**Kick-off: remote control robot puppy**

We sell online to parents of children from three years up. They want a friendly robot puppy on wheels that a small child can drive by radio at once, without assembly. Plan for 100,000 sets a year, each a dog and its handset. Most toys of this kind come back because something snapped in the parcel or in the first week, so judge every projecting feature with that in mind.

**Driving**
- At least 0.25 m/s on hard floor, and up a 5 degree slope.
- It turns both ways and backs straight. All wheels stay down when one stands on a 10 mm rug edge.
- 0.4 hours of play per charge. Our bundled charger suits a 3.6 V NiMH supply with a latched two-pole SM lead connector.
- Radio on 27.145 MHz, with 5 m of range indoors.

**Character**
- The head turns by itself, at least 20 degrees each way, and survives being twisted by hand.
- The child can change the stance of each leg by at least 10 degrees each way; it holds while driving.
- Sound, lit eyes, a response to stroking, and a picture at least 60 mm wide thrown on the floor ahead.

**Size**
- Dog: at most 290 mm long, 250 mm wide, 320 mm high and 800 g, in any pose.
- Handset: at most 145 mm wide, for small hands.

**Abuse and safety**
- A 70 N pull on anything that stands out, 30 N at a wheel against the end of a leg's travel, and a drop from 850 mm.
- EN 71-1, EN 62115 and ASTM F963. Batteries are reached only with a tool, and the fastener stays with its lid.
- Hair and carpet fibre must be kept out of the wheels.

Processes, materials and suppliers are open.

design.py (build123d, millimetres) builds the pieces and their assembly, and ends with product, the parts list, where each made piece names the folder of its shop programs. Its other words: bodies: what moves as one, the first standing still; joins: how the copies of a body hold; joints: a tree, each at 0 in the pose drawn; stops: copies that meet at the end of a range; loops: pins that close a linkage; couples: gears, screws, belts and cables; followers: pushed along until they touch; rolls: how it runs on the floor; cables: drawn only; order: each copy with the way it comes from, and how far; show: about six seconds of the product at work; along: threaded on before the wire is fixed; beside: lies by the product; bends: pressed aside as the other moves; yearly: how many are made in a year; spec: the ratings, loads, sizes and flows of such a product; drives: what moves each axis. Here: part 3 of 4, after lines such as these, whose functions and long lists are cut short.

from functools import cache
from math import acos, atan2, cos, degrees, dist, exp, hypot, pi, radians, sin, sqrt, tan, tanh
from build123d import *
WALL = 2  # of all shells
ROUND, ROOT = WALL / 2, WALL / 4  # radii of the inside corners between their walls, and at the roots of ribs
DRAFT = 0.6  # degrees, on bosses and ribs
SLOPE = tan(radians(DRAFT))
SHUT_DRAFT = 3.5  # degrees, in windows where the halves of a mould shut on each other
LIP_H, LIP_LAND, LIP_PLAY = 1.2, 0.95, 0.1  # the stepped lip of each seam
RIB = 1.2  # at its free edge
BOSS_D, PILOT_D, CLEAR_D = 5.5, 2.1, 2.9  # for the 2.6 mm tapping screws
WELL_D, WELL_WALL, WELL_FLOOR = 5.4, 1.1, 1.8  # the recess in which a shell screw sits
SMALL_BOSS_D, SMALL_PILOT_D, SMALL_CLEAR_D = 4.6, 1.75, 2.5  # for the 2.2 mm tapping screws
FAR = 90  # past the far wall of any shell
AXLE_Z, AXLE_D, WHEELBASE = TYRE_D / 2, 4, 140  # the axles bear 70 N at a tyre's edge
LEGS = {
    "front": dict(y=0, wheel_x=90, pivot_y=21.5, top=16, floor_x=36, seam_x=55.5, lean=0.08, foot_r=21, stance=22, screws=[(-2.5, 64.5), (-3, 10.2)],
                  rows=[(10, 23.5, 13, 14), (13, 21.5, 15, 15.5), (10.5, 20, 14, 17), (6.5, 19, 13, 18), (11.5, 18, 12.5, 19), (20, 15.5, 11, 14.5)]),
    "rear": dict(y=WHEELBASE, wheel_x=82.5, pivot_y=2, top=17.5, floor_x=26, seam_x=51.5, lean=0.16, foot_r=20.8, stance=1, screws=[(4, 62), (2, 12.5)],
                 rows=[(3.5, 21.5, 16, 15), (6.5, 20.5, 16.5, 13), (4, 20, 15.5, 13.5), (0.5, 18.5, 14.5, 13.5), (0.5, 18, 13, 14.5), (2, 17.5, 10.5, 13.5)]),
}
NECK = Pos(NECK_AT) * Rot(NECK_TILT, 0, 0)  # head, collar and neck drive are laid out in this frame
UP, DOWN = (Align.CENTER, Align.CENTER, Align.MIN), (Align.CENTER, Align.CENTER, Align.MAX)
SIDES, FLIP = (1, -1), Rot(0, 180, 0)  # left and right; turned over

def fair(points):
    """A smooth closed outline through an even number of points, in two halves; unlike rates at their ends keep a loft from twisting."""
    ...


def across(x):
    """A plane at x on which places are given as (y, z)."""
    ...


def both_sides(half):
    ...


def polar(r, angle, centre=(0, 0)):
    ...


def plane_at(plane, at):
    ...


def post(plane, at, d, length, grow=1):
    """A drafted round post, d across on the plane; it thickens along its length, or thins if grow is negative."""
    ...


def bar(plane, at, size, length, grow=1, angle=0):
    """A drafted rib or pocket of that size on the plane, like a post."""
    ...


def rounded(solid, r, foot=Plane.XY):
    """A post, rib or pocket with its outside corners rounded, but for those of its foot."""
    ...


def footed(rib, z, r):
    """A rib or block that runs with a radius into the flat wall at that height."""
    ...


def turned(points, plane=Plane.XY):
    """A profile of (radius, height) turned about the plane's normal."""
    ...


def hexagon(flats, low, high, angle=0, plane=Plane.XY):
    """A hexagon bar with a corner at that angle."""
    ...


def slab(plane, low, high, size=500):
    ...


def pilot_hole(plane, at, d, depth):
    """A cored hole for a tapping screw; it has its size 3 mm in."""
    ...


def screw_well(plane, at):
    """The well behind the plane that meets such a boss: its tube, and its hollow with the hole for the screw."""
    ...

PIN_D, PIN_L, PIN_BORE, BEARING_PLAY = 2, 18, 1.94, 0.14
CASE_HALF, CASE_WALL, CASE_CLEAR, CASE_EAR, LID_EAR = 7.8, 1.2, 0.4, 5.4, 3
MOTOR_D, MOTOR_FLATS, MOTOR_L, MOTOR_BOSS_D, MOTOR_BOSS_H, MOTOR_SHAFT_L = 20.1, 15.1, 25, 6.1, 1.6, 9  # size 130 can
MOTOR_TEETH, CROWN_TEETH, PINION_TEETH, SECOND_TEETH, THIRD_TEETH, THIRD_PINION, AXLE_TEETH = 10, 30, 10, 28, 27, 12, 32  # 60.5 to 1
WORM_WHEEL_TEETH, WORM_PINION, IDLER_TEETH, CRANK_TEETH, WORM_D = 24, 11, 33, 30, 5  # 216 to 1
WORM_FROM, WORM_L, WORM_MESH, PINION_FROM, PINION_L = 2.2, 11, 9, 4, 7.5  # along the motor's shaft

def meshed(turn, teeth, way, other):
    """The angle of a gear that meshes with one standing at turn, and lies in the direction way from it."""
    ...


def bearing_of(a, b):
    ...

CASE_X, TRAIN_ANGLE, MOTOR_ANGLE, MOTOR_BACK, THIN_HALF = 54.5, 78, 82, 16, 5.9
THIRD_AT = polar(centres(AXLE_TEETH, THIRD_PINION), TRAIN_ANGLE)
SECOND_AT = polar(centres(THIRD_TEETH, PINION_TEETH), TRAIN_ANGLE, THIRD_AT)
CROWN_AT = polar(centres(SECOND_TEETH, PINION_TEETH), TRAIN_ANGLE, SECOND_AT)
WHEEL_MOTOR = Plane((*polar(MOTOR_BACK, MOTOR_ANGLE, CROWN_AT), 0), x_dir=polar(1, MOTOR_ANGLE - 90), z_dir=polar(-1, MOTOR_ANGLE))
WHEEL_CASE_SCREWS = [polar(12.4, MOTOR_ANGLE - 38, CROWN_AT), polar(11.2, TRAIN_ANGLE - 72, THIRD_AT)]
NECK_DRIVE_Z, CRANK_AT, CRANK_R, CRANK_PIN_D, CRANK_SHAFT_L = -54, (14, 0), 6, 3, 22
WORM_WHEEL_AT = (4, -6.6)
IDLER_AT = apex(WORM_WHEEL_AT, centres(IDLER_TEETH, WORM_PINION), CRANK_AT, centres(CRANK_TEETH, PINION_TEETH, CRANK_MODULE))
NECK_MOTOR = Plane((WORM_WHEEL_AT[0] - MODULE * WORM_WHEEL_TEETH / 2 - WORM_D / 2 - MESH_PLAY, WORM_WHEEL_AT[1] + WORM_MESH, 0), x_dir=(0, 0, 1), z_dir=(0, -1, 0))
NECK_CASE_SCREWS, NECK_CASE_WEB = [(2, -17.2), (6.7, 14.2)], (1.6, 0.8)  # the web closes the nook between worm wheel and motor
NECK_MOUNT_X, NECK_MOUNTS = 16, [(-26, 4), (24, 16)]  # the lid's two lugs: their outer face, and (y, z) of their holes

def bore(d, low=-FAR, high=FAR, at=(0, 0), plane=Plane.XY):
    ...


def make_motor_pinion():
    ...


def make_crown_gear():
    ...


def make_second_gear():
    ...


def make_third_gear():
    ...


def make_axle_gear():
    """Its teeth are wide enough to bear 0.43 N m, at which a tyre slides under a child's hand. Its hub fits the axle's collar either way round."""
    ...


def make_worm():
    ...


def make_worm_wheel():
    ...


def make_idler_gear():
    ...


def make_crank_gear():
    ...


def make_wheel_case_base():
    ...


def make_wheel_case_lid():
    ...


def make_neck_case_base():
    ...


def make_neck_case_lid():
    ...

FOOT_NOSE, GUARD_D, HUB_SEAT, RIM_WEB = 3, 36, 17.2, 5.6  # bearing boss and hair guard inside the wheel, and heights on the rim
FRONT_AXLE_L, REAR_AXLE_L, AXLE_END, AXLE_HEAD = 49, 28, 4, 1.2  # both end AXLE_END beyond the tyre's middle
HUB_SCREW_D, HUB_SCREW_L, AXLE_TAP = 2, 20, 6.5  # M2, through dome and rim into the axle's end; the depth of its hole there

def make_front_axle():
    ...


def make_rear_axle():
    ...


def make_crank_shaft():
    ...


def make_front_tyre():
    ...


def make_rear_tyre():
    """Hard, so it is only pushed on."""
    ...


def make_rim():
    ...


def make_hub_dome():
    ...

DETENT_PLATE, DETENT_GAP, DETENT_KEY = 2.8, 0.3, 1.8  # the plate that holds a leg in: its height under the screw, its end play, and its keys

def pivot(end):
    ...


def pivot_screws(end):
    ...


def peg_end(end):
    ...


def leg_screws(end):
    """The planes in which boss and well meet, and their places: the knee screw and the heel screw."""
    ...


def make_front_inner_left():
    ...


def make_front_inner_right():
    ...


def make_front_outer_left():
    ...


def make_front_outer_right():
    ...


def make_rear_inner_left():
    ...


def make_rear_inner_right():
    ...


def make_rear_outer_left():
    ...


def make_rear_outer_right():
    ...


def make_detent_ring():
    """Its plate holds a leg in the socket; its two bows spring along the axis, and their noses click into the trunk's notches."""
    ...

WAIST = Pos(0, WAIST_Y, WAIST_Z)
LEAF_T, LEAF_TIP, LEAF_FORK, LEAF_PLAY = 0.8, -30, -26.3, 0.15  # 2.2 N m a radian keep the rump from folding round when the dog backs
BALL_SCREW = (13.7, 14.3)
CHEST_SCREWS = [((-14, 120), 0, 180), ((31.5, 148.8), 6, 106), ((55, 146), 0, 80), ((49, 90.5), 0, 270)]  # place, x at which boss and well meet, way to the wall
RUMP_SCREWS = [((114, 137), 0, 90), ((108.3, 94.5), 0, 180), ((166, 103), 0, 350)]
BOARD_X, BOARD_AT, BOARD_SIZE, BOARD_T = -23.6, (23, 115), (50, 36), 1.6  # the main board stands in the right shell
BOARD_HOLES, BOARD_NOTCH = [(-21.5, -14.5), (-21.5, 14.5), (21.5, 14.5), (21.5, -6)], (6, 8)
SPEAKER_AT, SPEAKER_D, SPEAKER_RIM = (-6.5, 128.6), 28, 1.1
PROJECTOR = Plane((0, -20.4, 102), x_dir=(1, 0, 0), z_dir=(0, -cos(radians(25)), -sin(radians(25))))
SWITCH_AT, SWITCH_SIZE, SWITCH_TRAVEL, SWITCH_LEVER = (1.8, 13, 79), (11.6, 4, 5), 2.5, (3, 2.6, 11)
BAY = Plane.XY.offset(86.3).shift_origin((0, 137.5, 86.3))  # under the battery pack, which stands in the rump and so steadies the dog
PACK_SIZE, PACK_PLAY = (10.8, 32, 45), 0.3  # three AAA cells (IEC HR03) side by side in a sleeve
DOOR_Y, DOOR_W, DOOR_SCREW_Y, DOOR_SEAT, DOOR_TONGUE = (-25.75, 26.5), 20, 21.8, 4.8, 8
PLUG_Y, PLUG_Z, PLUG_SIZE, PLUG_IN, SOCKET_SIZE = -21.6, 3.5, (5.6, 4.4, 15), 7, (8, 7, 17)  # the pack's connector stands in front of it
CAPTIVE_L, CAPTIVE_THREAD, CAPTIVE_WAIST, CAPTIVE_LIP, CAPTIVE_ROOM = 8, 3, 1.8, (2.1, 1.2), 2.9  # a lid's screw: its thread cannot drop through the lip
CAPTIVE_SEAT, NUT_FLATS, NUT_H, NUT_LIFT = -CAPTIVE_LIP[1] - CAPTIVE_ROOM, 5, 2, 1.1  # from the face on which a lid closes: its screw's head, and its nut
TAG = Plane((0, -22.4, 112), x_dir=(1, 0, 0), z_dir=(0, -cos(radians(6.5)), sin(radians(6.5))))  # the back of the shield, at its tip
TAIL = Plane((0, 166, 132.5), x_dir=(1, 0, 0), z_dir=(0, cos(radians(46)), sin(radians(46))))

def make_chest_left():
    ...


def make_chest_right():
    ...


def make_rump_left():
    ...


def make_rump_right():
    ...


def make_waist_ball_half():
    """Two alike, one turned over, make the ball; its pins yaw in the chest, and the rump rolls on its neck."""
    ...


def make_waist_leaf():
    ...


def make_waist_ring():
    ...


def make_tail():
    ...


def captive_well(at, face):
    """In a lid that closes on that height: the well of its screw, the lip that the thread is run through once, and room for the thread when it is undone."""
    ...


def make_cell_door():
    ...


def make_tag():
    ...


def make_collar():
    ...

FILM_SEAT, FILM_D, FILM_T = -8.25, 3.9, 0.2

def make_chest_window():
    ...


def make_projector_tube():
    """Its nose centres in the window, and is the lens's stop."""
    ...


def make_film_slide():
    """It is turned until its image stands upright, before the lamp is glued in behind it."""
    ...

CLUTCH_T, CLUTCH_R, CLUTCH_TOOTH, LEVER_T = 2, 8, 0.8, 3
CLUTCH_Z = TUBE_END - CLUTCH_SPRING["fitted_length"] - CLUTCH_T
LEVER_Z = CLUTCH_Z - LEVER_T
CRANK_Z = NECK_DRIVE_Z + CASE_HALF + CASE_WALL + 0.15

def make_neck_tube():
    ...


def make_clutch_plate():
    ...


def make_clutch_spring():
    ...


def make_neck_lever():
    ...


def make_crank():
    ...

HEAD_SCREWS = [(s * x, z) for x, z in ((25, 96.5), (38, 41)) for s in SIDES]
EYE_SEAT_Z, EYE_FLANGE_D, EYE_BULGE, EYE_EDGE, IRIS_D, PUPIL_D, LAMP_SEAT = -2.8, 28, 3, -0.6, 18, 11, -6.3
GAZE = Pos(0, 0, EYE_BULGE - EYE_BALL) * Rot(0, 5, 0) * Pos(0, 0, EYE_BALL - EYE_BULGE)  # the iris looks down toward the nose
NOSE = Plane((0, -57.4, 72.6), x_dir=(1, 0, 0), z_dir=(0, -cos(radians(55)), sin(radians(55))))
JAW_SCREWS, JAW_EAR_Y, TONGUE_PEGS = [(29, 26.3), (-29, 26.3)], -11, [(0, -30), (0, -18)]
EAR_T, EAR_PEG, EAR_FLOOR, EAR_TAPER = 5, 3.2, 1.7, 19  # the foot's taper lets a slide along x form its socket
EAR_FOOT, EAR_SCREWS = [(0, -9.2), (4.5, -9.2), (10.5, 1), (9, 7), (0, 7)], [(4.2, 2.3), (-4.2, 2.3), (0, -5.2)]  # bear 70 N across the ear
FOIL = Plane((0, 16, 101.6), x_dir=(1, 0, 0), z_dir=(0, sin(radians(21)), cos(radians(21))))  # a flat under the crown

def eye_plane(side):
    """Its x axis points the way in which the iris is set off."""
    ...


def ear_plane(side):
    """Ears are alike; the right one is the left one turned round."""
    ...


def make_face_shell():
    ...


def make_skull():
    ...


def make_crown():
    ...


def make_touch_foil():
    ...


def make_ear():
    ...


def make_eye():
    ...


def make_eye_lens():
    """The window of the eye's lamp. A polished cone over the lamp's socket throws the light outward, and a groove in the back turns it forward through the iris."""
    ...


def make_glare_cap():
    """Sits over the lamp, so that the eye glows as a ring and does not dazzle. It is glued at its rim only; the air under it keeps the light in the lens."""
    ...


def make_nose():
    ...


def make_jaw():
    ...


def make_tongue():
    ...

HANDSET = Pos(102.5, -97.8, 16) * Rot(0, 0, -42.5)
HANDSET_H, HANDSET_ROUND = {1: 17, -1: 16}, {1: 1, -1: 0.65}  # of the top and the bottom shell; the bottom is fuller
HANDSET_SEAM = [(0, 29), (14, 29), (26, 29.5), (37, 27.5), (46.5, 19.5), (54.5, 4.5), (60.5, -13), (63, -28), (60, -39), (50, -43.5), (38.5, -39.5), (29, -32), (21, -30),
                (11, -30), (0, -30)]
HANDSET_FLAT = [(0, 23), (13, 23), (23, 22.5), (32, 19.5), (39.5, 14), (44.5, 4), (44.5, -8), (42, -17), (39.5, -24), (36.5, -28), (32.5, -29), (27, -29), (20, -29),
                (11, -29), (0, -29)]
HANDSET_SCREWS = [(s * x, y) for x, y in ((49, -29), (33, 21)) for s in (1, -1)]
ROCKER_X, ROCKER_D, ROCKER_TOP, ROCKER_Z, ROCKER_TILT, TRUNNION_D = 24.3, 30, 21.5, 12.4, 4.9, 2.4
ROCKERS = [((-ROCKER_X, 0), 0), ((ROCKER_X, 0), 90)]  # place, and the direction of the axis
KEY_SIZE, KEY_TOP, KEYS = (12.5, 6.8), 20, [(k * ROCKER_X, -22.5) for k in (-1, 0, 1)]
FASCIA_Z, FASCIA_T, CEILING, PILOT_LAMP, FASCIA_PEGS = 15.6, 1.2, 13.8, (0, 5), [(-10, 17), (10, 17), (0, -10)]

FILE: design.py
WHIP_WIRE, WHIP_EYE_R, WHIP_EYE_Y, SLEEVE_D, SLEEVE_FROM, WHIP_END, WHIP_BOSS_D, WHIP_BOSS_END, TIP_D, TIP_L = 1.2, 1.8, 17, 3.2, 25, 188, 7, 35, 6.4, 11
SLEEVE_WALL, WHIP_TAIL = 0.95, 3
SENDER_Z, SENDER_SCREWS = WHIP_WIRE / 2, [(-12.2, -17.5), (12.2, -17.5), (WHIP_EYE_R, WHIP_EYE_Y)]  # the handset's board
SENDER_OUTLINE = [(0, 22), (15, 22), (22, 15), (38, 15), (38, -20), (32, -26.6), (0, -26.6)]
SENDER_TOP = SENDER_Z + BOARD_T
TACT_H, TACT_TRAVEL, TACT_ARM, TACT_GAP = 7, 0.7, 7.5, 0.1  # a switch makes half way, so 0.2 of scatter neither closes it nor starves it
TACTS = [(polar(s * TACT_ARM, angle + 90, at), angle) for at, angle in ROCKERS for s in (1, -1)] + [(at, 0) for at in KEYS]
AAA_L, AAA_PITCH, AAA_Y, AAA_Z, AAA_WALL_X, AAA_ROOF = 44.3, 10.8, -6.5, -9, 26.9, -3.7  # the bay for three AAA cells (IEC LR03, 43.5 to 44.5 long)
BAY_WALL = 1.5
PLUS_STOP_X, MINUS_STOP_X, CELL_STOP_Y = 21.7, 22.6, 3.2  # ribs beside each leaf stop a cell's shoulder or base before the leaf takes a set
COVER_T, COVER_LEDGE, COVER_SCREW, COVER_SEAT, COVER_TONGUE = 1.6, 1.3, (0, 15.8), -9.6, 8
NUT_SEAT, STAKE_T, STAKE_HOLE, STAKE_RIM = NUT_FLATS + 0.05, 0.8, 3.4, 0.7  # the cover's nut lies under a heat-staked lip
COVER_NUT_TOP = COVER_SEAT + NUT_LIFT + NUT_H
NUT_BOSS_TOP = COVER_NUT_TOP + STAKE_T
CONTACT_T, CONTACT_R, CONTACT_FOLD, CONTACT_LEAF = 0.25, 1.2, 150, (4, 5.5)  # a cell presses each leaf back by 0.3 to 0.8
CONTACT_H, CONTACT_TAB, CONTACT_PLAY = 8.9, (2.4, 3), 1.4
AAA_BAY, COVER_NOTCH = (2 * AAA_WALL_X, 3 * AAA_PITCH + 0.2), (AAA_WALL_X + COVER_LEDGE, AAA_Y)


def handset_ring(share, depth, z=0):
    """The handset's outline, a share of the way from its seam to its flat."""
    spots = [Vector(a) + (Vector(b) - Vector(a)) * share for a, b in zip(both_sides(HANDSET_SEAM), both_sides(HANDSET_FLAT))]
    inward = lambda k: ((spots[(k + 1) % len(spots)] - spots[k]).normalized() + (spots[k] - spots[k - 1]).normalized()).cross(Vector(0, 0, 1)).normalized()
    return fair([p + inward(k) * depth + Vector(0, 0, z) for k, p in enumerate(spots)])


@cache
def handset_skin(side, depth=0):
    """The top (1) or bottom (-1) half: quarter ellipses lead from the seam to the flat."""
    turns = [radians(12 * k) for k in range(8)]
    rows = [((1 - cos(t)) / (1 - cos(turns[-1])), (HANDSET_H[side] - depth) * sin(t) / sin(turns[-1])) for t in turns]
    return Solid.make_loft([handset_ring(share * HANDSET_ROUND[side], depth * (1 - 0.35 * share * HANDSET_ROUND[side]) + SLOPE * z, side * z) for share, z in rows])


def rounded_post(at, size, r, low, high, plane=Plane.XY, lean=SLOPE):
    """A block with round corners; it has that size at its foot, and draws in toward its head."""
    def ring_(h, less):
        outline = Wire.make_rect(size[0] - 2 * less, size[1] - 2 * less)
        return outline.fillet_2d(r - less, outline.vertices()).moved(plane.location * Pos(*at, h))

    return Solid.make_loft([ring_(low, 0), ring_(high, lean * abs(high - low))], ruled=True)


def handset_body(side):
    """A half with its notched shoulders, the patch in front, and the whip's boss on its plinth."""
    with BuildPart() as half:
        add(handset_skin(side))
        add([rounded_post((s * 30, 23.5), (19, 14), 4, 0, side * 12.5, lean=0.1) for s in (1, -1)])
        patch = rounded_post((0, 0), (24, 17), 3.5, 29, 31, Plane.XZ, 0.3) - slab(Plane((0, -30.5, 0), z_dir=(0, -1, side * 2 * SLOPE)), 0, FAR)
        plinth = rounded_post((0, 0), (23, 11), 1.5, -27.5, -31, Plane.XZ, 0.15) - slab(Plane((0, 30.5, 0), z_dir=(0, 1, side * 2 * SLOPE)), 0, FAR)
        add([bar(Plane.XY.offset(-side), (0, 0), (2.6, 4), side * 15).moved(Pos(s * 26, 31.8, 0) * Rot(side * 6, 0, 0)) for s in SIDES], mode=Mode.SUBTRACT)
        add([patch, plinth, bore(WHIP_BOSS_D, -WHIP_BOSS_END, -27.5, plane=Plane.XZ)])
        if side > 0:  # grip pads
            add([handset_skin(1, -0.4) & bar(Plane.XY, (s * 54.5, 1), (9, 24), 12, grow=-1, angle=s * 23) for s in (1, -1)])
        add(slab(Plane.XY, *sorted((0, -side * FAR))), mode=Mode.SUBTRACT)
    return half.part


def handset_room(side):
    room = handset_skin(side, WALL)
    room = room.fillet(ROUND, room.faces().sort_by(Axis.Z)[0].edges()) if side < 0 else room
    return room.fuse(*(rounded_post((s * 30, 22), (15, 13), 2, 0, side * 10.5, lean=0.1) for s in (1, -1)))


def whip_hole():
    return bore(SLEEVE_D, -FAR, -SLEEVE_FROM + 1, plane=Plane.XZ)


def fascia_plate(more, low, high):
    """The fascia's outline, grown by more."""
    with BuildSketch(Plane.XY.offset(low)) as outline:
        with Locations(*(at for at, _ in ROCKERS)):
            Circle(19 + more)
        with Locations(*((x, -20) for x, _ in KEYS[::2])):
            RectangleRounded(18 + 2 * more, 14.4 + 2 * more, 2 + more)
        with Locations((0, -3)):
            Circle(11.5 + more)
        Polygon((-14, -6), (14, -6), (21.5 + more, 15), (18 + more, 21.8 + more), (-18 - more, 21.8 + more), (-21.5 - more, 15), align=None)
    return Solid.extrude(outline.sketch.face(), (0, 0, high - low))


def button_holes(keys, more=0):
    """The holes in which rockers and keys move, and the lamp's."""
    holes = [bore(ROCKER_D + 0.8 + more, CEILING - 1, FAR, at) for at, _ in ROCKERS] + [bore(2.6 + 8 * more, CEILING - 1, FAR, PILOT_LAMP)]
    return holes + [rounded_post(at, (KEY_SIZE[0] + 0.5 + more, KEY_SIZE[1] + 0.5 + more), 1.7, KEY_TOP, CEILING - 1) for at in keys]


def handset_top_hollows():
    """What is sunk into the top shell from outside."""
    return [fascia_plate(0.1, FASCIA_Z, 30)] + [bore(2.5, CEILING - 1, FAR, at) for at in FASCIA_PEGS] + button_holes(KEYS, 0.1)


def make_handset_top():
    forks = [(polar(s * (ROCKER_D / 2 + 2.6), angle, at), angle) for at, angle in ROCKERS for s in (1, -1)]
    with BuildPart() as shell:
        add([handset_body(1), fascia_plate(0.9, FASCIA_Z, HANDSET_H[1] + 0.4)])
        with BuildPart(mode=Mode.SUBTRACT):
            add(handset_room(1))
            add([fascia_plate(1.6, CEILING, 30), bar(Plane.XY.offset(CEILING), KEYS[1], (34, 16), 5)], mode=Mode.SUBTRACT)
            add([post(Plane.XY, at, BOSS_D, 20) for at in HANDSET_SCREWS]
                + [post(Plane.XY.offset(SENDER_TOP), at, SMALL_BOSS_D, 20) for at in SENDER_SCREWS], mode=Mode.SUBTRACT)
            add([bar(Plane.XY.offset(ROCKER_Z - 1.4), at, (1.8, TRUNNION_D + 2.8), 6, grow=0, angle=angle) for at, angle in forks], mode=Mode.SUBTRACT)
        add(Solid.extrude(Face(handset_ring(0, LIP_LAND + LIP_PLAY), [handset_ring(0, WALL)]), (0, 0, -LIP_H)) - bar(Plane.XY.offset(-3), (0, 26), (84, 14), 4))
        add(handset_top_hollows() + [whip_hole()], mode=Mode.SUBTRACT)
        add([pilot_hole(Plane.XY, at, PILOT_D, 10.5) for at in HANDSET_SCREWS] + [pilot_hole(Plane.XY.offset(SENDER_TOP), at, SMALL_PILOT_D, 11) for at in SENDER_SCREWS],
            mode=Mode.SUBTRACT)
        for at, angle in forks:  # the trunnions' seats, open toward the board
            seat = Plane((*at, ROCKER_Z), x_dir=(0, 0, 1), z_dir=(*polar(1, angle), 0))
            add([bore(TRUNNION_D + 0.2, -1, 1, plane=seat), bar(seat.offset(-1), (-1, 0), (2, TRUNNION_D + 0.2), 2, grow=0)], mode=Mode.SUBTRACT)
    return shell.part


def cover_plate(more, low, high):
    """The outline of the cell cover, grown by more."""
    with BuildSketch(Plane.XY.offset(low)) as outline:
        with Locations((0, AAA_Y)):
            RectangleRounded(*(size + 2 * (COVER_LEDGE + more) for size in AAA_BAY), 1.5 + more)
        with Locations((COVER_SCREW[0], COVER_SCREW[1] - 3)):
            SlotCenterToCenter(6, 9.6 + 2 * more, rotation=90)
    return Solid.extrude(outline.sketch.face(), (0, 0, high - low))


def aaa_bay():
    """The cells' room, with its dividers, its stops and the lips behind which the contacts are pushed."""
    roof, width, back = Plane.XY.offset(AAA_ROOF), AAA_BAY[1], AAA_WALL_X - 1.1
    ribs = [footed(bar(roof.offset(-3), (0, AAA_Y + s * AAA_PITCH / 2), (30, 1), 3), AAA_ROOF, ROOT) for s in (1, -1)]
    for s in (1, -1):
        ribs += [bar(roof.offset(-8), (s * (AAA_WALL_X - 1.6), AAA_Y + y), (1, 4), 9) for y in (width / 2, -width / 2, -s * AAA_PITCH / 2)]
        ribs += [bar(roof.offset(-8), (s * (AAA_WALL_X - 0.5), AAA_Y - s * AAA_PITCH / 2), (2.4, 0.9), 9)]
        for k, plus_side in ((1, -1), (0, 1), (-1, -1)):
            stop = PLUS_STOP_X if s == plus_side else MINUS_STOP_X
            ribs += [bar(roof.offset(-8), (s * (stop + back) / 2, AAA_Y + k * AAA_PITCH + side * CELL_STOP_Y), (back - stop, RIB), 9) for side in SIDES]
    bay = bar(roof, (0, AAA_Y), AAA_BAY, -15)
    along_cells = [edge for edge in bay.edges() if abs(edge.center().Y - AAA_Y) > 1 and edge.center().Z > AAA_ROOF - 10]  # the contacts lie flat on the end walls
    return bay.fillet(BAY_WALL / 2, along_cells).cut(*ribs)


def handset_bottom_hollows():
    """What is sunk into the bottom shell from outside."""
    floor = -HANDSET_H[-1]
    tabs = [bar(Plane.XY.offset(AAA_ROOF - 1), (s * (AAA_WALL_X - 0.6), AAA_Y - s * AAA_PITCH), (1.2, CONTACT_TAB[0] + 0.4), 3, grow=0) for s in (1, -1)]
    hollows = [aaa_bay(), cover_plate(0, floor - 1, floor + COVER_T), post(Plane.XY.offset(COVER_SEAT), COVER_SCREW, 8.2, -8), bore(CLEAR_D, COVER_SEAT, COVER_SEAT + NUT_LIFT, COVER_SCREW)]
    hollows += [bar(Plane.XY.offset(floor + 1), (0, AAA_Y - AAA_BAY[1] / 2 - 0.5), (COVER_TONGUE + 0.6, 2 * COVER_LEDGE - 1), 1.2, grow=0)]
    hollows += [bar(Plane.XY.offset(floor + COVER_T), COVER_NOTCH, (2, 8), -COVER_T - 1)]  # for a fingernail
    return hollows + tabs + [screw_well(Plane.XY, at)[1] for at in HANDSET_SCREWS]


def cover_nut_seat():
    """The nut is laid in from inside, so that the screw draws it onto its floor."""
    return hexagon(NUT_SEAT, COVER_SEAT + NUT_LIFT, 0, plane=plane_at(Plane.XY, COVER_SCREW))


def cover_nut_keeper(staked):
    """The lip that holds the nut against the screwdriver's push, or the moulded rim from which a hot punch forms it."""
    boss = plane_at(Plane.XY, COVER_SCREW)
    lip = hexagon(NUT_SEAT, COVER_NUT_TOP, NUT_BOSS_TOP, plane=boss) - bore(STAKE_HOLE, plane=boss)
    rim_h = lip.volume / (2 * sqrt(3) * STAKE_RIM * (NUT_SEAT + STAKE_RIM))
    return lip if staked else hexagon(NUT_SEAT + 2 * STAKE_RIM, NUT_BOSS_TOP, NUT_BOSS_TOP + rim_h, plane=boss) - cover_nut_seat()


def tongue_window():
    """Through the bay's front wall, for the cover's tongue."""
    return bar(Plane.XY.offset(WALL - HANDSET_H[-1]), (0, AAA_Y - AAA_BAY[1] / 2 - 1.6), (COVER_TONGUE + 0.6, 3.8), 12, grow=SHUT_DRAFT / DRAFT)


def make_handset_bottom(staked=True):
    floor, top = -HANDSET_H[-1], AAA_ROOF + BAY_WALL
    box = rounded(bar(Plane.XY.offset(top), (0, AAA_Y), [size + 2 * BAY_WALL for size in AAA_BAY], floor + WALL - top), 1.5 * BAY_WALL, Plane.XY.offset(floor + WALL))
    boss = rounded_post((COVER_SCREW[0], COVER_SCREW[1] - 3), (11.2, 17.2), 5.5, floor + WALL, COVER_SEAT + BAY_WALL)
    with BuildPart() as shell:
        add(handset_body(-1))
        with BuildPart(mode=Mode.SUBTRACT):
            add([handset_room(-1), Solid.extrude(Face(handset_ring(0, LIP_LAND)), (0, 0, -LIP_H - LIP_PLAY)) - bar(Plane.XY.offset(-3), (0, 26), (83.4, 13.4), 4)])
            add([footed(box, floor + WALL, WALL), footed(boss, floor + WALL, BAY_WALL)], mode=Mode.SUBTRACT)  # their roots carry the cover's ledge
            add(post(Plane.XY.offset(NUT_BOSS_TOP), COVER_SCREW, 9.6, -3), mode=Mode.SUBTRACT)
            add([screw_well(Plane.XY, at)[0] for at in HANDSET_SCREWS] + [bar(Plane.XY.offset(floor + COVER_T + 1.4), COVER_NOTCH, (4.6, 10.6), -3)], mode=Mode.SUBTRACT)
        add([footed(bar(Plane.XY.offset(SENDER_Z), (s * (ROCKER_X - 1), AAA_Y), (RIB, 29), top - SENDER_Z), top, ROOT) for s in (1, -1)])  # carry the board under the thumbs
        add(handset_bottom_hollows() + [whip_hole(), cover_nut_seat(), tongue_window()], mode=Mode.SUBTRACT)
        add(cover_nut_keeper(staked))
    return shell.part


def cover_well():
    return captive_well(COVER_SCREW, COVER_SEAT)


def make_cell_cover():
    floor, edge = -HANDSET_H[-1], AAA_Y - AAA_BAY[1] / 2 - COVER_LEDGE + 0.2
    with BuildPart() as cover:
        add([cover_plate(-0.2, floor, floor + COVER_T), post(Plane.XY.offset(COVER_SEAT), COVER_SCREW, 7.8, floor + 1 - COVER_SEAT)])
        add([bar(Plane.XY.offset(floor + 1), (0, edge + 0.6), (COVER_TONGUE, 1.2), 2.2, grow=0),
             bar(Plane.XY.offset(floor + WALL + 0.1), (0, edge - 0.9), (COVER_TONGUE, 1.8), 1.1, grow=0)])  # tongue
        add(cover_well(), mode=Mode.SUBTRACT)
    return cover.part


def make_fascia():
    top = FASCIA_Z + FASCIA_T
    with BuildPart() as fascia:
        add(fascia_plate(0, FASCIA_Z, top))
        add([turned([(14, top), (17.2, top), (16.6, top + 0.6), (14, top + 0.6)], plane_at(Plane.XY, at)) for at, _ in ROCKERS])  # a bead round each rocker
        add([bore(2.4, CEILING, FASCIA_Z, at) for at in FASCIA_PEGS])
        add(button_holes(KEYS[::2]) + [turned([(0, top - 0.5), (1.3, top - 0.5), (2, top), (0, top)], plane_at(Plane.XY, PILOT_LAMP))], mode=Mode.SUBTRACT)
    return fascia.part


def make_rocker():
    """About its trunnions, which lie along x; its top dips to a crease over them."""
    r, top, push = ROCKER_D / 2, ROCKER_TOP - ROCKER_Z, SENDER_TOP + TACT_H + TACT_GAP - ROCKER_Z
    foot_r, tilt = r - 1.2, radians(ROCKER_TILT)
    sole = (SENDER_TOP - ROCKER_Z + foot_r * sin(tilt)) / cos(tilt)  # a foot meets the board at the end of the switch's travel
    dip = lambda z: Solid.extrude(Face(Wire.make_polygon([(-20, 0, z), (-20, 20, z + 1), (-20, 0, z + 5), (-20, -20, z + 1)])), (40, 0, 0))
    with BuildPart() as rocker:
        with BuildSketch(Plane.XZ) as section:
            Polygon((0, top), (r - 0.4, top), (r, 0), (r - 0.05, -1.4), (r - 1.5, -1.4), (r - 1.9, top - 2), (0, top - 2), align=None)
            fillet(section.vertices().group_by(Axis.Y)[-1].sort_by(Axis.X)[-1], 1.5)
            fillet(section.vertices().sort_by_distance((r - 1.9, top - 2))[0], 0.8)
        revolve(axis=Axis.Z)
        add(dip(top - 0.7), mode=Mode.SUBTRACT)
        with BuildSketch(Plane.XY.offset(top - 1)) as arrows:
            with PolarLocations(4.5, 2, start_angle=90):
                Polygon((0, -6.5), (7.5, 0), (0, 6.5), align=None)
            fillet(arrows.vertices(), 0.7)
        extrude(amount=2)
        add(dip(top - 0.2), mode=Mode.SUBTRACT)
        add([bore(TRUNNION_D, *sorted((s * (r - 1.2), s * (r + 3.4))), plane=Plane.YZ) for s in (1, -1)])
        add([bar(Plane.XY.offset(sole), (0, s * (foot_r - 1)), (1.2, 2), top - sole - 1) for s in (1, -1)])
        add([bar(Plane.XY.offset(push), (0, 0), (1, 2 * foot_r - 2), top - push - 1),
             bar(Plane.XY.offset(SENDER_TOP + TACT_GAP - ROCKER_Z), (0, 0), (4, 1), ROCKER_TOP - SENDER_TOP - 1)])  # presses the switches; stands on the board
    return rocker.part


def make_key():
    (w, d), under = KEY_SIZE, CEILING - 1.2
    with BuildPart() as key:
        add(rounded_post((0, 0), KEY_SIZE, 1.5, under, KEY_TOP))
        fillet(key.faces().sort_by(Axis.Z)[-1].edges(), 1.2)
        add(bar(Plane.XY.offset(under), (0, 0), (w + 2.4, d - 3.2), 1.2, grow=0))  # ears that keep it in
        add(rounded_post((0, 0), (w - 2.4, d - 2.4), 0.6, under, KEY_TOP - 1.4), mode=Mode.SUBTRACT)
        add([bar(Plane.XY.offset(SENDER_TOP + TACT_H + TACT_GAP), (0, 0), (1.1, d - 2), KEY_TOP - SENDER_TOP - TACT_H - 1, grow=0.9)])
        add([bar(Plane.XY.offset(SENDER_TOP + TACT_TRAVEL + TACT_GAP), (s * (w / 2 - 0.2), 0), (1.1, 2.6), under - SENDER_TOP)
             for s in (1, -1)])  # feet that spare the switch
    return key.part


def make_whip_wire():
    """From its eye, which a screw clamps to the board, along y."""
    with BuildPart() as whip:
        with BuildLine() as path:
            Line((0, WHIP_END - 2), (0, WHIP_EYE_Y))
            eye = CenterArc((WHIP_EYE_R, WHIP_EYE_Y), WHIP_EYE_R, 180, 180)
            PolarLine(eye @ 1, WHIP_TAIL, 90)
        with BuildSketch(Plane((0, WHIP_END - 2, 0), z_dir=(0, -1, 0))):
            Circle(WHIP_WIRE / 2)
        sweep(path=path.line)
    return whip.part

def make_whip_sleeve():
    with BuildPart() as sleeve:
        Cylinder(SLEEVE_D / 2, WHIP_END - 2 - SLEEVE_FROM, align=UP)
        Cylinder(SLEEVE_D / 2 - SLEEVE_WALL, 2 * WHIP_END, mode=Mode.SUBTRACT)
    return sleeve.part


def make_whip_tip():
    with BuildPart() as tip:
        add(post(Plane.XY, (0, 0), TIP_D, TIP_L, grow=-1))
        fillet(tip.faces().sort_by(Axis.Z)[-1].edges(), 2)
        add([bore(SLEEVE_D + 0.05, 0, TIP_L - 2), turned([(0, 0), (SLEEVE_D / 2 + 0.45, 0), (0, 3)])], mode=Mode.SUBTRACT)
    return tip.part


def cell_contact(cells, tab):
    """A plate against the wall x = 0, from z = 0 down; a leaf folds back from its lower edge for each cell."""
    centre, (wide, long) = (CONTACT_R + CONTACT_T, -CONTACT_H), CONTACT_LEAF
    arc = lambda r: [polar(r, 180 + CONTACT_FOLD * k / 2, centre) for k in range(3)]
    tip = lambda r: polar(long, 270 + CONTACT_FOLD, arc(r)[2])
    inner, outer = CONTACT_R, CONTACT_R + CONTACT_T
    with BuildPart() as contact:
        Box(CONTACT_T, cells * AAA_PITCH - CONTACT_PLAY, CONTACT_H - 1, align=(Align.MIN, Align.CENTER, Align.MAX))
        if tab:
            Box(CONTACT_T, *CONTACT_TAB, align=(Align.MIN, Align.CENTER, Align.MIN))
        for k in range(cells):
            with BuildSketch(Plane.XZ.offset((k - (cells - 1) / 2) * AAA_PITCH)):
                with BuildLine():
                    Polyline(arc(inner)[0], (CONTACT_T, -1), (0, -1), arc(outer)[0])
                    ThreePointArc(*arc(outer))
                    Polyline(arc(outer)[2], tip(outer), tip(inner), arc(inner)[2])
                    ThreePointArc(*arc(inner))
                make_face()
            extrude(amount=wide / 2, both=True)
    return contact.part


def make_end_contact():
    return cell_contact(1, True)


def make_bridge_contact():
    return cell_contact(2, False)


# ======== Boards, bare
BOARD_HOLE_D = 2.5
# Each kind of lead has a plug of its own: JST EH for the supply, PH with two ways for the wheels and three for the neck, ZH for the projector,
# and Molex PicoBlade with two ways for the speaker and five for the head.
PLUG_PITCH = {"supply": 2.5, "right": 2, "left": 2, "neck": 2, "projector": 1.5, "speaker": 1.25, "head": 1.25}
BOARD_PLUGS = {"speaker": (-14, 14), "head": (-3.5, 14), "projector": (6, 14), "neck": (14, 14), "aerial": (22.5, 7), "supply": (-14.4, -14), "right": (-6.5, -14), "left": (1, -14)}
SENDER_PADS = {"plus": (-34, AAA_Y + AAA_PITCH + 6), "minus": (34, AAA_Y - AAA_PITCH + 6)}
BOARD_OUTLINE = [(x * BOARD_SIZE[0] / 2 - u * BOARD_NOTCH[0], y * BOARD_SIZE[1] / 2 + v * BOARD_NOTCH[1])
                 for x, y, u, v in ((-1, -1, 0, 0), (1, -1, 1, 0), (1, -1, 0, 1), (1, 1, 0, 0), (-1, 1, 0, 0))]


def bare_board(outline, holes):
    with BuildPart() as board:
        with BuildSketch():
            Polygon(*outline, align=None)
            with Locations(*holes):
                Circle(BOARD_HOLE_D / 2, mode=Mode.SUBTRACT)
        extrude(amount=BOARD_T, dir=(0, 0, 1))
    return board.part


def make_main_board():
    return bare_board(BOARD_OUTLINE, BOARD_HOLES)


def make_handset_board():
    return bare_board(both_sides(SENDER_OUTLINE)[::-1], SENDER_SCREWS)


# ======== Bought parts
MOTOR_TAB_X, MOTOR_TAB_L = 6.6, 3
LED_TIP, LED_LEGS = 5.16, 4


def pan_screw(d, length, head_d, head_h, point):
    with BuildPart() as screw:
        add(turned([(0, -length), (d / 2 - point * 0.5, -length), (d / 2, point - length), (d / 2, 0), (head_d / 2, 0), (head_d / 2, head_h), (0, head_h)]))
        fillet(screw.edges().group_by(Axis.Z)[-1], head_d / 6)
        with Locations((0, 0, head_h)):  # cross recess
            for angle in (0, 90):
                Box(head_d * 0.55, d / 4, head_h * 0.6, rotation=(0, 0, angle), align=DOWN, mode=Mode.SUBTRACT)
    return screw.part


def make_shell_screw():
    return pan_screw(2.6, 8, 4.9, 2.16, 2.08)


def make_pivot_screw():
    return pan_screw(2.6, 20, 4.9, 2.16, 2.08)


def make_small_screw():
    return pan_screw(2.2, 6.5, 4.2, 1.83, 1.76)


def make_whip_screw():
    return pan_screw(2.2, 8, 4.2, 1.83, 1.76)


def make_hub_screw():
    return pan_screw(HUB_SCREW_D, HUB_SCREW_L, 4, 1.6, 0.4)


def make_captive_screw():
    with BuildPart() as screw:
        add(pan_screw(2.5, CAPTIVE_L, 5, 2.1, 0.5))
        add(bore(3, CAPTIVE_THREAD - CAPTIVE_L, 0) - bore(CAPTIVE_WAIST), mode=Mode.SUBTRACT)
    return screw.part


def make_lid_nut():
    with BuildPart() as nut:
        add(hexagon(NUT_FLATS, 0, NUT_H))
        Hole(1.25)
    return nut.part


def make_lever_washer():
    with BuildPart() as washer:
        Cylinder(4.5, 0.8, align=UP)
        Hole(1.6)
    return washer.part


def make_gear_pin():
    with BuildPart() as pin:
        Cylinder(PIN_D / 2, PIN_L, align=UP)
        chamfer(pin.edges().filter_by(GeomType.CIRCLE), 0.2)
    return pin.part


def make_motor():
    with BuildPart() as motor:
        for less, top, length in ((0, 0, MOTOR_L - 5), (1, 5 - MOTOR_L, 5)):  # can and end cap
            with BuildSketch(Plane.XY.offset(top)):
                Circle((MOTOR_D - less) / 2)
                Rectangle(MOTOR_D + 1, MOTOR_FLATS - less, mode=Mode.INTERSECT)
            extrude(amount=-length)
        fillet(motor.faces().sort_by(Axis.Z)[-1].edges(), 0.9)
        add([bore(MOTOR_BOSS_D, 0, MOTOR_BOSS_H), bore(MOTOR_BOSS_D, -MOTOR_L - 1.5, -MOTOR_L)])
        add(bore(PIN_D + 0.04, -MOTOR_BOSS_H - 1, FAR), mode=Mode.SUBTRACT)
        with Locations(*((s * MOTOR_TAB_X, 0, -MOTOR_L) for s in (1, -1))):
            Box(0.4, 2, MOTOR_TAB_L, align=DOWN)
    return motor.part


def make_motor_shaft():
    with BuildPart() as rotor:
        add(bore(PIN_D, -MOTOR_BOSS_H - 0.9, MOTOR_SHAFT_L))
        chamfer(rotor.edges().group_by(Axis.Z)[-1], 0.2)
    return rotor.part


def make_suppressor():
    """A disc capacitor whose leads reach from terminal to terminal."""
    with BuildPart() as disc:
        Cylinder(0.25, 2 * MOTOR_TAB_X - 0.4, rotation=(0, 90, 0))
        with Locations((0, 0, -1)):
            Cylinder(2, 2.2, align=UP)
        fillet(disc.edges().filter_by(GeomType.CIRCLE).group_by(SortBy.RADIUS)[-1], 0.6)
    return disc.part


def make_speaker():
    r = SPEAKER_D / 2
    with BuildPart() as speaker:
        add(turned([(0, -0.7), (2.4, -0.9), (4.9, -1.8), (r - 2.8, -0.4), (r - 2, -0.4), (r - 2, 0), (r, 0), (r, -SPEAKER_RIM), (r - 2.3, -SPEAKER_RIM), (r - 2.6, -3.1),
                    (6.75, -3.1), (6.75, -5), (0, -5)]))
        with Locations((0, -8.9, -3.1)):  # terminal board
            Box(5, 3.6, 0.8, align=DOWN)
    return speaker.part


def make_battery_pack():
    with BuildPart() as pack:
        Box(*PACK_SIZE, align=UP)
        fillet(pack.edges().filter_by(Axis.Z), 5)
        chamfer(pack.faces().filter_by(Axis.Z).edges(), 0.6)
    return pack.part


def make_cell_socket():
    """It hangs on the dog's lead, and comes out of the bay with the pack."""
    with BuildPart() as socket_:
        Box(*SOCKET_SIZE, align=UP)
        Box(PLUG_SIZE[0] + 0.1, PLUG_SIZE[1] + 0.1, PLUG_IN, align=UP, mode=Mode.SUBTRACT)
    return socket_.part


def make_cell_plug():
    with BuildPart() as plug:
        Box(*PLUG_SIZE, align=UP)
        chamfer(plug.faces().sort_by(Axis.Z)[-1].edges(), 0.4)
    return plug.part


def make_power_switch():
    (length, w, h), (lx, ly, _) = SWITCH_SIZE, SWITCH_LEVER
    with BuildPart() as body:
        Box(length, w, h, align=UP)
        Box(lx + SWITCH_TRAVEL + 0.1, ly + 0.1, 2, mode=Mode.SUBTRACT)
        with Locations((0, 0, h)), GridLocations(2.5, 0, 3, 1):
            Box(0.6, 0.4, 3.2, align=UP)
    return body.part


def make_switch_lever():
    with BuildPart() as lever:
        with Locations((0, 0, 0.95)):
            Box(*SWITCH_LEVER[:2], SWITCH_LEVER[2] + 0.95, align=DOWN)
        fillet(lever.faces().sort_by(Axis.Z)[0].edges(), 0.5)
    return lever.part


def make_led():
    with BuildPart() as led:
        add(bore(3, 0, LED_TIP))
        fillet(led.edges().group_by(Axis.Z)[-1], 1.4)
        add(bore(3.8, 0, 1))
        with GridLocations(2.5, 0, 2, 1):
            Box(0.5, 0.5, LED_LEGS, align=DOWN)
    return led.part


def make_aaa_cell():
    with BuildPart() as cell:
        Cylinder(5.15, AAA_L - 1.2, align=UP)
        chamfer(cell.edges().filter_by(GeomType.CIRCLE), 0.4)
        Cylinder(1.85, AAA_L, align=UP)
    return cell.part


def make_tact_switch():
    with BuildPart() as body:
        Box(6, 6, 3.5, align=UP)
        with GridLocations(7.5, 4.5, 2, 2):
            Box(1.5, 0.7, 0.3, align=UP)
        add(bore(3.6, 2, 4), mode=Mode.SUBTRACT)
    return body.part


def make_tact_button():
    with BuildPart() as button:
        add(bore(3.5, 2 + TACT_TRAVEL, TACT_H))
        chamfer(button.edges().group_by(Axis.Z)[-1], 0.15)
    return button.part


# ======== Where the pieces stand. Of two copies the first is the left one; the four legs go front left, front right, rear left, rear right.
CORNERS = [(end, side) for end in LEGS for side in SIDES]
RUMP = Pos(0, WHEELBASE, 0)
WHEEL_DRIVES = [Plane.YZ.offset(side * CASE_X).shift_origin((side * CASE_X, 0, AXLE_Z)).location for side in SIDES]
NECK_DRIVE = NECK * Pos(0, 0, NECK_DRIVE_Z)
MOTORS = [drive * WHEEL_MOTOR.location for drive in WHEEL_DRIVES] + [NECK_DRIVE * NECK_MOTOR.location]
THIRD_TURN = meshed(0, AXLE_TEETH, TRAIN_ANGLE, THIRD_PINION)
SECOND_TURN = meshed(THIRD_TURN, THIRD_TEETH, TRAIN_ANGLE, PINION_TEETH)
CROWN_TURN = meshed(SECOND_TURN, SECOND_TEETH, TRAIN_ANGLE, PINION_TEETH)
PINION_TURN = 270 + 180 / MOTOR_TEETH - (CROWN_TURN - MOTOR_ANGLE) * CROWN_TEETH / MOTOR_TEETH
IDLER_TURN = meshed(0, CRANK_TEETH, bearing_of(CRANK_AT, IDLER_AT), PINION_TEETH)
WORM_WHEEL_TURN = meshed(IDLER_TURN, IDLER_TEETH, bearing_of(IDLER_AT, WORM_WHEEL_AT), WORM_PINION)
WORM_TURN = 270 - WORM_WHEEL_TEETH * (WORM_WHEEL_TURN - 180)
GEAR_PINS = [drive * Pos(at) for drive in WHEEL_DRIVES for at in (THIRD_AT, SECOND_AT, CROWN_AT)] + [NECK_DRIVE * Pos(at) for at in (IDLER_AT, WORM_WHEEL_AT)]
MAIN_BOARD = plane_at(across(BOARD_X), BOARD_AT)
SPEAKER = Plane((0, *SPEAKER_AT), x_dir=(1, 0, 0), z_dir=(0, -1, 0))
CELL_PLUG = BAY.location * Pos(0, PLUG_Y, PLUG_Z)
CELL_SOCKET = CELL_PLUG * Pos(0, 0, PLUG_SIZE[2] - PLUG_IN)
CONTACTS = [HANDSET * Pos(0, AAA_Y, AAA_ROOF - 0.1) * Rot(0, 0, turn) * Pos(-AAA_WALL_X, 0, 0) for turn in (0, 180)]
ROCKER_PLACES = [HANDSET * Pos(*at, ROCKER_Z) * Rot(0, 0, angle) for at, angle in ROCKERS]
TACT_PLACES = [HANDSET * Pos(*at, SENDER_TOP) * Rot(0, 0, angle) for at, angle in TACTS]
EYES = [NECK * eye_plane(side).location for side in SIDES]
EARS = [NECK * ear_plane(side).location for side in SIDES]


def outward(end, side, x, y, z):
    """A place on one of the legs, with z pointing away from the dog and y up."""
    return Plane((side * x, LEGS[end]["y"] + y, z), x_dir=(0, side, 0), z_dir=(side, 0, 0)).location


def wheel(end, side):
    return outward(end, side, LEGS[end]["wheel_x"], 0, AXLE_Z)


def driven(plane, at, back):
    """The place of a screw that points along a plane's normal, with its head that far behind the plane."""
    return plane_at(plane, at).location * Pos(0, 0, -back) * FLIP


if __name__ == "__main__":
    motor, motor_shaft, suppressor, gear_pin, led = make_motor(), make_motor_shaft(), make_suppressor(), make_gear_pin(), make_led()
    shell_screw, small_screw = make_shell_screw(), make_small_screw()
    assembly = Compound(children=[
        Pos() * make_chest_left(),  # Chest left-1
        Pos() * make_chest_right(),  # Chest right-1
        *[driven(across(x), at, WELL_FLOOR) * shell_screw for at, x, _ in CHEST_SCREWS],  # Chest screw
        NECK * make_collar(),  # Collar-1
        TAG.location * make_tag(),  # Tag-1
        PROJECTOR.location * make_chest_window(),  # Chest window-1
        PROJECTOR.location * make_projector_tube(),  # Projector tube-1
        PROJECTOR.location * Pos(0, 0, FILM_SEAT) * make_film_slide(),  # Film slide-1
        PROJECTOR.location * Pos(0, 0, FILM_SEAT - FILM_T - LED_TIP) * led,  # Projector LED-1
        SPEAKER.location * make_speaker(),  # Speaker-1
        Pos(SWITCH_AT) * make_power_switch(),  # Power switch-1
        Pos(SWITCH_AT) * Pos(SWITCH_TRAVEL / 2, 0, 0) * make_switch_lever(),  # Power switch lever-1
        MAIN_BOARD.location * make_main_board(),  # Main board-1
        *[MAIN_BOARD.location * Pos(*at, BOARD_T) * small_screw for at in BOARD_HOLES],  # Board screw
        BAY.location * make_battery_pack(),  # Battery pack-1
        CELL_SOCKET * make_cell_socket(),  # Cell socket-1
        CELL_PLUG * make_cell_plug(),  # Cell plug-1
        BAY.location * make_cell_door(),  # Cell door-1
        BAY.location * Pos(0, DOOR_SCREW_Y, DOOR_SEAT + NUT_LIFT) * make_lid_nut(),  # Door nut-1
        driven(BAY.offset(DOOR_SEAT), (0, DOOR_SCREW_Y), -CAPTIVE_SEAT) * make_captive_screw(),  # Door screw-1
        WAIST * make_waist_ball_half(),  # Waist ball half-1
        WAIST * FLIP * make_waist_ball_half(),  # Waist ball half-2
        *[WAIST * turn * driven(across(-LEAF_T / 2), BALL_SCREW, WELL_FLOOR) * shell_screw for turn in (Rot(), FLIP)],  # Ball screw
        WAIST * across(-LEAF_T / 2).location * make_waist_leaf(),  # Waist leaf-1
        WAIST * make_waist_ring(),  # Waist ring-1
        Pos() * make_rump_left(),  # Rump left-1
        Pos() * make_rump_right(),  # Rump right-1
        *[driven(across(x), at, WELL_FLOOR) * shell_screw for at, x, _ in RUMP_SCREWS],  # Rump screw
        TAIL.location * make_tail(),  # Tail-1
        Pos() * make_front_inner_left(),  # Front inner left-1
        Pos() * make_front_outer_left(),  # Front outer left-1
        Pos() * make_front_inner_right(),  # Front inner right-1
        Pos() * make_front_outer_right(),  # Front outer right-1
        RUMP * make_rear_inner_left(),  # Rear inner left-1
        RUMP * make_rear_outer_left(),  # Rear outer left-1
        RUMP * make_rear_inner_right(),  # Rear inner right-1
        RUMP * make_rear_outer_right(),  # Rear outer right-1
        *[outward(end, side, plane.origin.X - WELL_FLOOR, *at) * FLIP * shell_screw for end, side in CORNERS for plane, at in leg_screws(end)],  # Leg screw
        *[outward(end, side, peg_end(end), *pivot(end)) * FLIP * make_detent_ring() for end, side in CORNERS],  # Detent ring
        *[outward(end, side, peg_end(end) - DETENT_PLATE, *at) * FLIP * make_pivot_screw() for end, side in CORNERS for at in pivot_screws(end)],  # Pivot screw
        *[wheel(*corner) * make_rim() for corner in CORNERS],  # Rim
        *[wheel("front", side) * make_front_tyre() for side in SIDES],  # Front tyre
        *[wheel("rear", side) * make_rear_tyre() for side in SIDES],  # Rear tyre
        *[wheel(*corner) * make_hub_dome() for corner in CORNERS],  # Hub dome
        *[wheel(*corner) * Pos(0, 0, HUB_SEAT + 1.3) * make_hub_screw() for corner in CORNERS],  # Hub screw
        *[wheel("front", side) * Pos(0, 0, AXLE_END - FRONT_AXLE_L) * make_front_axle() for side in SIDES],  # Front axle
        *[wheel("rear", side) * Pos(0, 0, AXLE_END - REAR_AXLE_L) * make_rear_axle() for side in SIDES],  # Rear axle
        *[drive * make_wheel_case_base() for drive in WHEEL_DRIVES],  # Wheel case base
        *[drive * make_wheel_case_lid() for drive in WHEEL_DRIVES],  # Wheel case lid
        *[drive * make_axle_gear() for drive in WHEEL_DRIVES],  # Axle gear
        *[drive * Pos(THIRD_AT) * Rot(0, 0, THIRD_TURN) * make_third_gear() for drive in WHEEL_DRIVES],  # Third gear
        *[drive * Pos(SECOND_AT) * Rot(0, 0, SECOND_TURN) * make_second_gear() for drive in WHEEL_DRIVES],  # Second gear
        *[drive * Pos(CROWN_AT) * Rot(0, 0, CROWN_TURN) * make_crown_gear() for drive in WHEEL_DRIVES],  # Crown gear
        *[place * Pos(0, 0, PINION_FROM) * Rot(0, 0, PINION_TURN) * make_motor_pinion() for place in MOTORS[:2]],  # Motor pinion
        *[place * motor for place in MOTORS],  # Motor
        *[place * motor_shaft for place in MOTORS],  # Motor shaft
        *[place * Pos(0, 0, 0.25 - MOTOR_L - MOTOR_TAB_L) * FLIP * suppressor for place in MOTORS],  # Suppression capacitor
        *[place * Pos(0, 0, -PIN_L / 2) * gear_pin for place in GEAR_PINS],  # Gear pin
        *[drive * Pos(*at, LID_EAR) * small_screw for drive, screws in zip((*WHEEL_DRIVES, NECK_DRIVE), (WHEEL_CASE_SCREWS, WHEEL_CASE_SCREWS, NECK_CASE_SCREWS)) for at in screws],  # Case screw
        NECK_DRIVE * make_neck_case_base(),  # Neck case base-1
        NECK_DRIVE * make_neck_case_lid(),  # Neck case lid-1
        *[NECK_DRIVE * driven(across(NECK_MOUNT_X), at, 2.4) * shell_screw for at in NECK_MOUNTS],  # Neck case screw
        MOTORS[2] * Pos(0, 0, WORM_FROM) * Rot(0, 0, WORM_TURN) * make_worm(),  # Worm-1
        NECK_DRIVE * Pos(WORM_WHEEL_AT) * Rot(0, 0, WORM_WHEEL_TURN) * make_worm_wheel(),  # Worm wheel-1
        NECK_DRIVE * Pos(IDLER_AT) * Rot(0, 0, IDLER_TURN) * make_idler_gear(),  # Idler gear-1
        NECK_DRIVE * Pos(CRANK_AT) * make_crank_gear(),  # Crank gear-1
        NECK_DRIVE * Pos(*CRANK_AT, -CASE_HALF - CASE_WALL) * make_crank_shaft(),  # Crank shaft-1
        NECK * Pos(*CRANK_AT, CRANK_Z) * make_crank(),  # Crank-1
        NECK * make_neck_tube(),  # Neck tube-1
        NECK * Pos(0, 0, CLUTCH_Z + CLUTCH_T) * make_clutch_spring(),  # Clutch spring-1
        NECK * Pos(0, 0, CLUTCH_Z) * make_clutch_plate(),  # Clutch plate-1
        NECK * Pos(0, 0, CLUTCH_Z) * make_neck_lever(),  # Neck lever-1
        NECK * Pos(0, 0, LEVER_Z - 0.8) * make_lever_washer(),  # Lever washer-1
        NECK * Pos(0, 0, LEVER_Z - 0.8) * FLIP * shell_screw,  # Lever screw-1
        NECK * make_face_shell(),  # Face shell-1
        NECK * make_skull(),  # Skull-1
        *[NECK * driven(Plane.XZ, at, WELL_FLOOR) * shell_screw for at in HEAD_SCREWS],  # Head screw
        NECK * make_crown(),  # Crown-1
        NECK * FOIL.location * make_touch_foil(),  # Touch foil-1
        *[place * make_ear() for place in EARS],  # Ear
        *[place * Pos(*at, -EAR_PEG - EAR_FLOOR) * FLIP * small_screw for place in EARS for at in EAR_SCREWS],  # Ear screw
        *[place * make_eye() for place in EYES],  # Eye
        *[place * GAZE * make_eye_lens() for place in EYES],  # Eye lens
        *[place * GAZE * make_glare_cap() for place in EYES],  # Glare cap
        *[place * GAZE * Pos(0, 0, LAMP_SEAT - 1) * led for place in EYES],  # Eye LED
        NECK * NOSE.location * make_nose(),  # Nose-1
        NECK * make_jaw(),  # Jaw-1
        NECK * make_tongue(),  # Tongue-1
        *[NECK * driven(Plane.XZ.offset(-JAW_EAR_Y), at, 1.9) * small_screw for at in JAW_SCREWS],  # Jaw screw
        HANDSET * make_handset_top(),  # Handset top-1
        HANDSET * make_handset_bottom(),  # Handset bottom-1
        *[HANDSET * driven(Plane.XY, at, WELL_FLOOR) * shell_screw for at in HANDSET_SCREWS],  # Handset screw
        HANDSET * make_fascia(),  # Fascia-1
        *[place * make_rocker() for place in ROCKER_PLACES],  # Rocker
        *[HANDSET * Pos(at) * make_key() for at in KEYS],  # Key
        HANDSET * Pos(0, 0, SENDER_Z) * make_handset_board(),  # Handset board-1
        *[HANDSET * driven(Plane.XY, at, -SENDER_Z) * small_screw for at in SENDER_SCREWS[:2]],  # Handset board screw
        HANDSET * driven(Plane.XY, SENDER_SCREWS[2], SENDER_Z) * make_whip_screw(),  # Whip screw-1
        *[place * make_tact_switch() for place in TACT_PLACES],  # Tactile switch
        *[place * make_tact_button() for place in TACT_PLACES],  # Tactile button
        HANDSET * make_whip_wire(),  # Whip wire-1
        HANDSET * Pos(0, SLEEVE_FROM, 0) * Rot(-90, 0, 0) * make_whip_sleeve(),  # Whip sleeve-1
        HANDSET * Pos(0, WHIP_END - TIP_L, 0) * Rot(-90, 0, 0) * make_whip_tip(),  # Whip tip-1
        *[place * Pos(0, AAA_PITCH, 0) * make_end_contact() for place in CONTACTS],  # End contact
        *[place * Pos(0, -AAA_PITCH / 2, 0) * make_bridge_contact() for place in CONTACTS],  # Bridge contact
        *[HANDSET * Pos(0, AAA_Y + k * AAA_PITCH, AAA_Z) * Rot(0, 90 if k == 0 else -90, 0) * Pos(0, 0, -AAA_L / 2) * make_aaa_cell() for k in (1, 0, -1)],  # AAA cell
        HANDSET * make_cell_cover(),  # Cell cover-1
        HANDSET * Pos(*COVER_SCREW, COVER_SEAT + NUT_LIFT) * make_lid_nut(),  # Cover nut-1
        HANDSET * driven(Plane.XY.offset(COVER_SEAT), COVER_SCREW, -CAPTIVE_SEAT) * make_captive_screw(),  # Cover screw-1
    ])

# ======== The product
PINK, PURPLE, MAGENTA, ROSE, WHITE, BLACK, NATURAL = (f"{colour} plastic" for colour in ("#f9b4c8", "#55217f", "#e0106a", "#ee7f90", "#f4f0e6", "#151515", "#ece8dc"))
POM = "acetal (POM)"
MOTOR, TACT = "small brushed DC motor 130, 3.7 V, 13000 rpm, knurled shaft", "tactile switch 6 x 6 x 7, surface mount, 1.6 N, soft stem, makes at 0.35 of 0.7 mm"
SLIDE_SWITCH, CONNECTOR = "slide switch SPDT, 11.6 x 4, 2.5 mm travel, long lever, 6 V 2 A", "latched and keyed two-pole lead connector, SM type, 2.5 mm pitch, 3 A"
NECK_RATIO = WORM_WHEEL_TEETH * IDLER_TEETH * CRANK_TEETH / (WORM_PINION * PINION_TEETH)
LEG_NAMES = ["left front", "right front", "left rear", "right rear"]
LEG_JOINTS = ["left shoulder", "right shoulder", "left hip", "right hip"]
LEG_SHELLS = [[f"{end.title()} {half} {'left' if side > 0 else 'right'}-1" for half in ("inner", "outer")] for end, side in CORNERS]
SOCKET_SHELLS = ["Chest left-1", "Chest right-1", "Rump left-1", "Rump right-1"]
TYRES = ["Front tyre-1", "Front tyre-2", "Rear tyre-1", "Rear tyre-2"]
AXLES = ["Front axle-1", "Front axle-2", "Rear axle-1", "Rear axle-2"]
TRAIN = ["Third gear", "Second gear", "Crown gear"]
BUTTONS = ["forward", "back", "left", "right", "left key", "middle key", "right key"]
ROCKER_NAMES = ["drive rocker", "steering rocker"]


def made(material, finish, *names, **more):
    return {name: {"folder": name.lower().replace(" ", "_"), "material": material, "finish": finish, **more} for name in names}


def bought(what, *names, **more):
    return {name: {"bought": what, **more} for name in names}


def copies(name, *numbers):
    return [f"{name}-{n}" for n in numbers]


def point(place, *at):
    return [round(v, 3) for v in (place * Pos(*at)).position]


def way(place, *along):
    return [round(v, 5) for v in (place * Pos(*along)).position - place.position]


def joint(name, on, moves, place, axis=(0, 0, 1), kind="hinge", **more):
    return {"name": name, "type": kind, "on": on, "moves": moves, "at": point(place, 0, 0, 0), "axis": way(place, *axis), **more}


def put(names, place=Pos(), along=(0, 0, 1), travel=30):
    return {"put": [names] if isinstance(names, str) else names, "from": way(place, *along), "travel": travel}


def group(name, first, *steps):
    return {"group": name, "steps": [{"put": [first] if isinstance(first, str) else first}, *steps]}


def geared(gear, pin, place, side):
    return group(gear, gear, put(pin, place, (0, 0, side)))


def motor_group(n, pinion):
    place = MOTORS[n - 1]
    return group(f"motor {n}", [f"Motor-{n}", f"Motor shaft-{n}"], put(pinion, place), put(f"Suppression capacitor-{n}", place, (0, 0, -1)))


def wheel_drive_steps(n):
    drive, out = WHEEL_DRIVES[n - 1], (0, 0, SIDES[n - 1])
    third, second, crown = (f"{gear}-{n}" for gear in TRAIN)
    return [
        *(geared(gear, f"Gear pin-{3 * n - 2 + k}", drive, 1 if gear == crown else -1) for k, gear in enumerate((third, second, crown))),
        group(f"axle {n}", f"Front axle-{n}", put(f"Axle gear-{n}", drive, out, 50)),
        motor_group(n, f"Motor pinion-{n}"),
        group(f"wheel drive {n}", f"Wheel case base-{n}", put(f"@axle {n}", drive, travel=55), *(put("@" + unit, drive) for unit in (third, crown, second, f"motor {n}")),
              put(f"Wheel case lid-{n}", drive, travel=55), put(copies("Case screw", 2 * n - 1, 2 * n), drive)),
    ]


def leg_steps(n):
    """The rim is pressed on while the leg is still open, with an anvil on the axle's inner end."""
    (inner, outer), place, inward = LEG_SHELLS[n - 1], wheel(*CORNERS[n - 1]), (0, 0, -1)
    return [
        *(wheel_drive_steps(n) if n < 3 else []),
        group(f"leg {n}", outer, put(f"@wheel drive {n}" if n < 3 else AXLES[n - 1], place, inward, 70),
              *(put(piece, place) for piece in (f"Rim-{n}", TYRES[n - 1], f"Hub dome-{n}", f"Hub screw-{n}")),
              put(inner, place, inward, 50), put(copies("Leg screw", 2 * n - 1, 2 * n), place, inward, 40)),
    ]


def fit_leg(n):
    place = wheel(*CORNERS[n - 1])
    return [put(f"@leg {n}", place), put(f"Detent ring-{n}", place, (0, 0, -1), 45), put(copies("Pivot screw", 2 * n - 1, 2 * n), place, (0, 0, -1), 60)]


LEFT, RIGHT, BELOW = (1, 0, 0), (-1, 0, 0), (0, 0, -1)
ORDER = [
    *(step for n in (1, 2, 3, 4) for step in leg_steps(n)),
    geared("Idler gear-1", "Gear pin-7", NECK, 1),
    geared("Worm wheel-1", "Gear pin-8", NECK, -1),
    group("crank shaft", "Crank shaft-1", put("Crank gear-1", NECK)),
    motor_group(3, "Worm-1"),
    group("neck drive", "Neck case base-1", *(put(unit, NECK) for unit in ("@Idler gear-1", "@Worm wheel-1", "@crank shaft", "@motor 3", "Neck case lid-1",
        copies("Case screw", 5, 6), "Crank-1"))),
    *(group(f"eye {n}", f"Eye-{n}", put(f"Eye lens-{n}", place * GAZE, BELOW), put(f"Glare cap-{n}", place * GAZE), put(f"Eye LED-{n}", place * GAZE, BELOW))
      for n, place in enumerate(EYES, 1)),
    group("mouth", "Jaw-1", put("Tongue-1", NECK)),
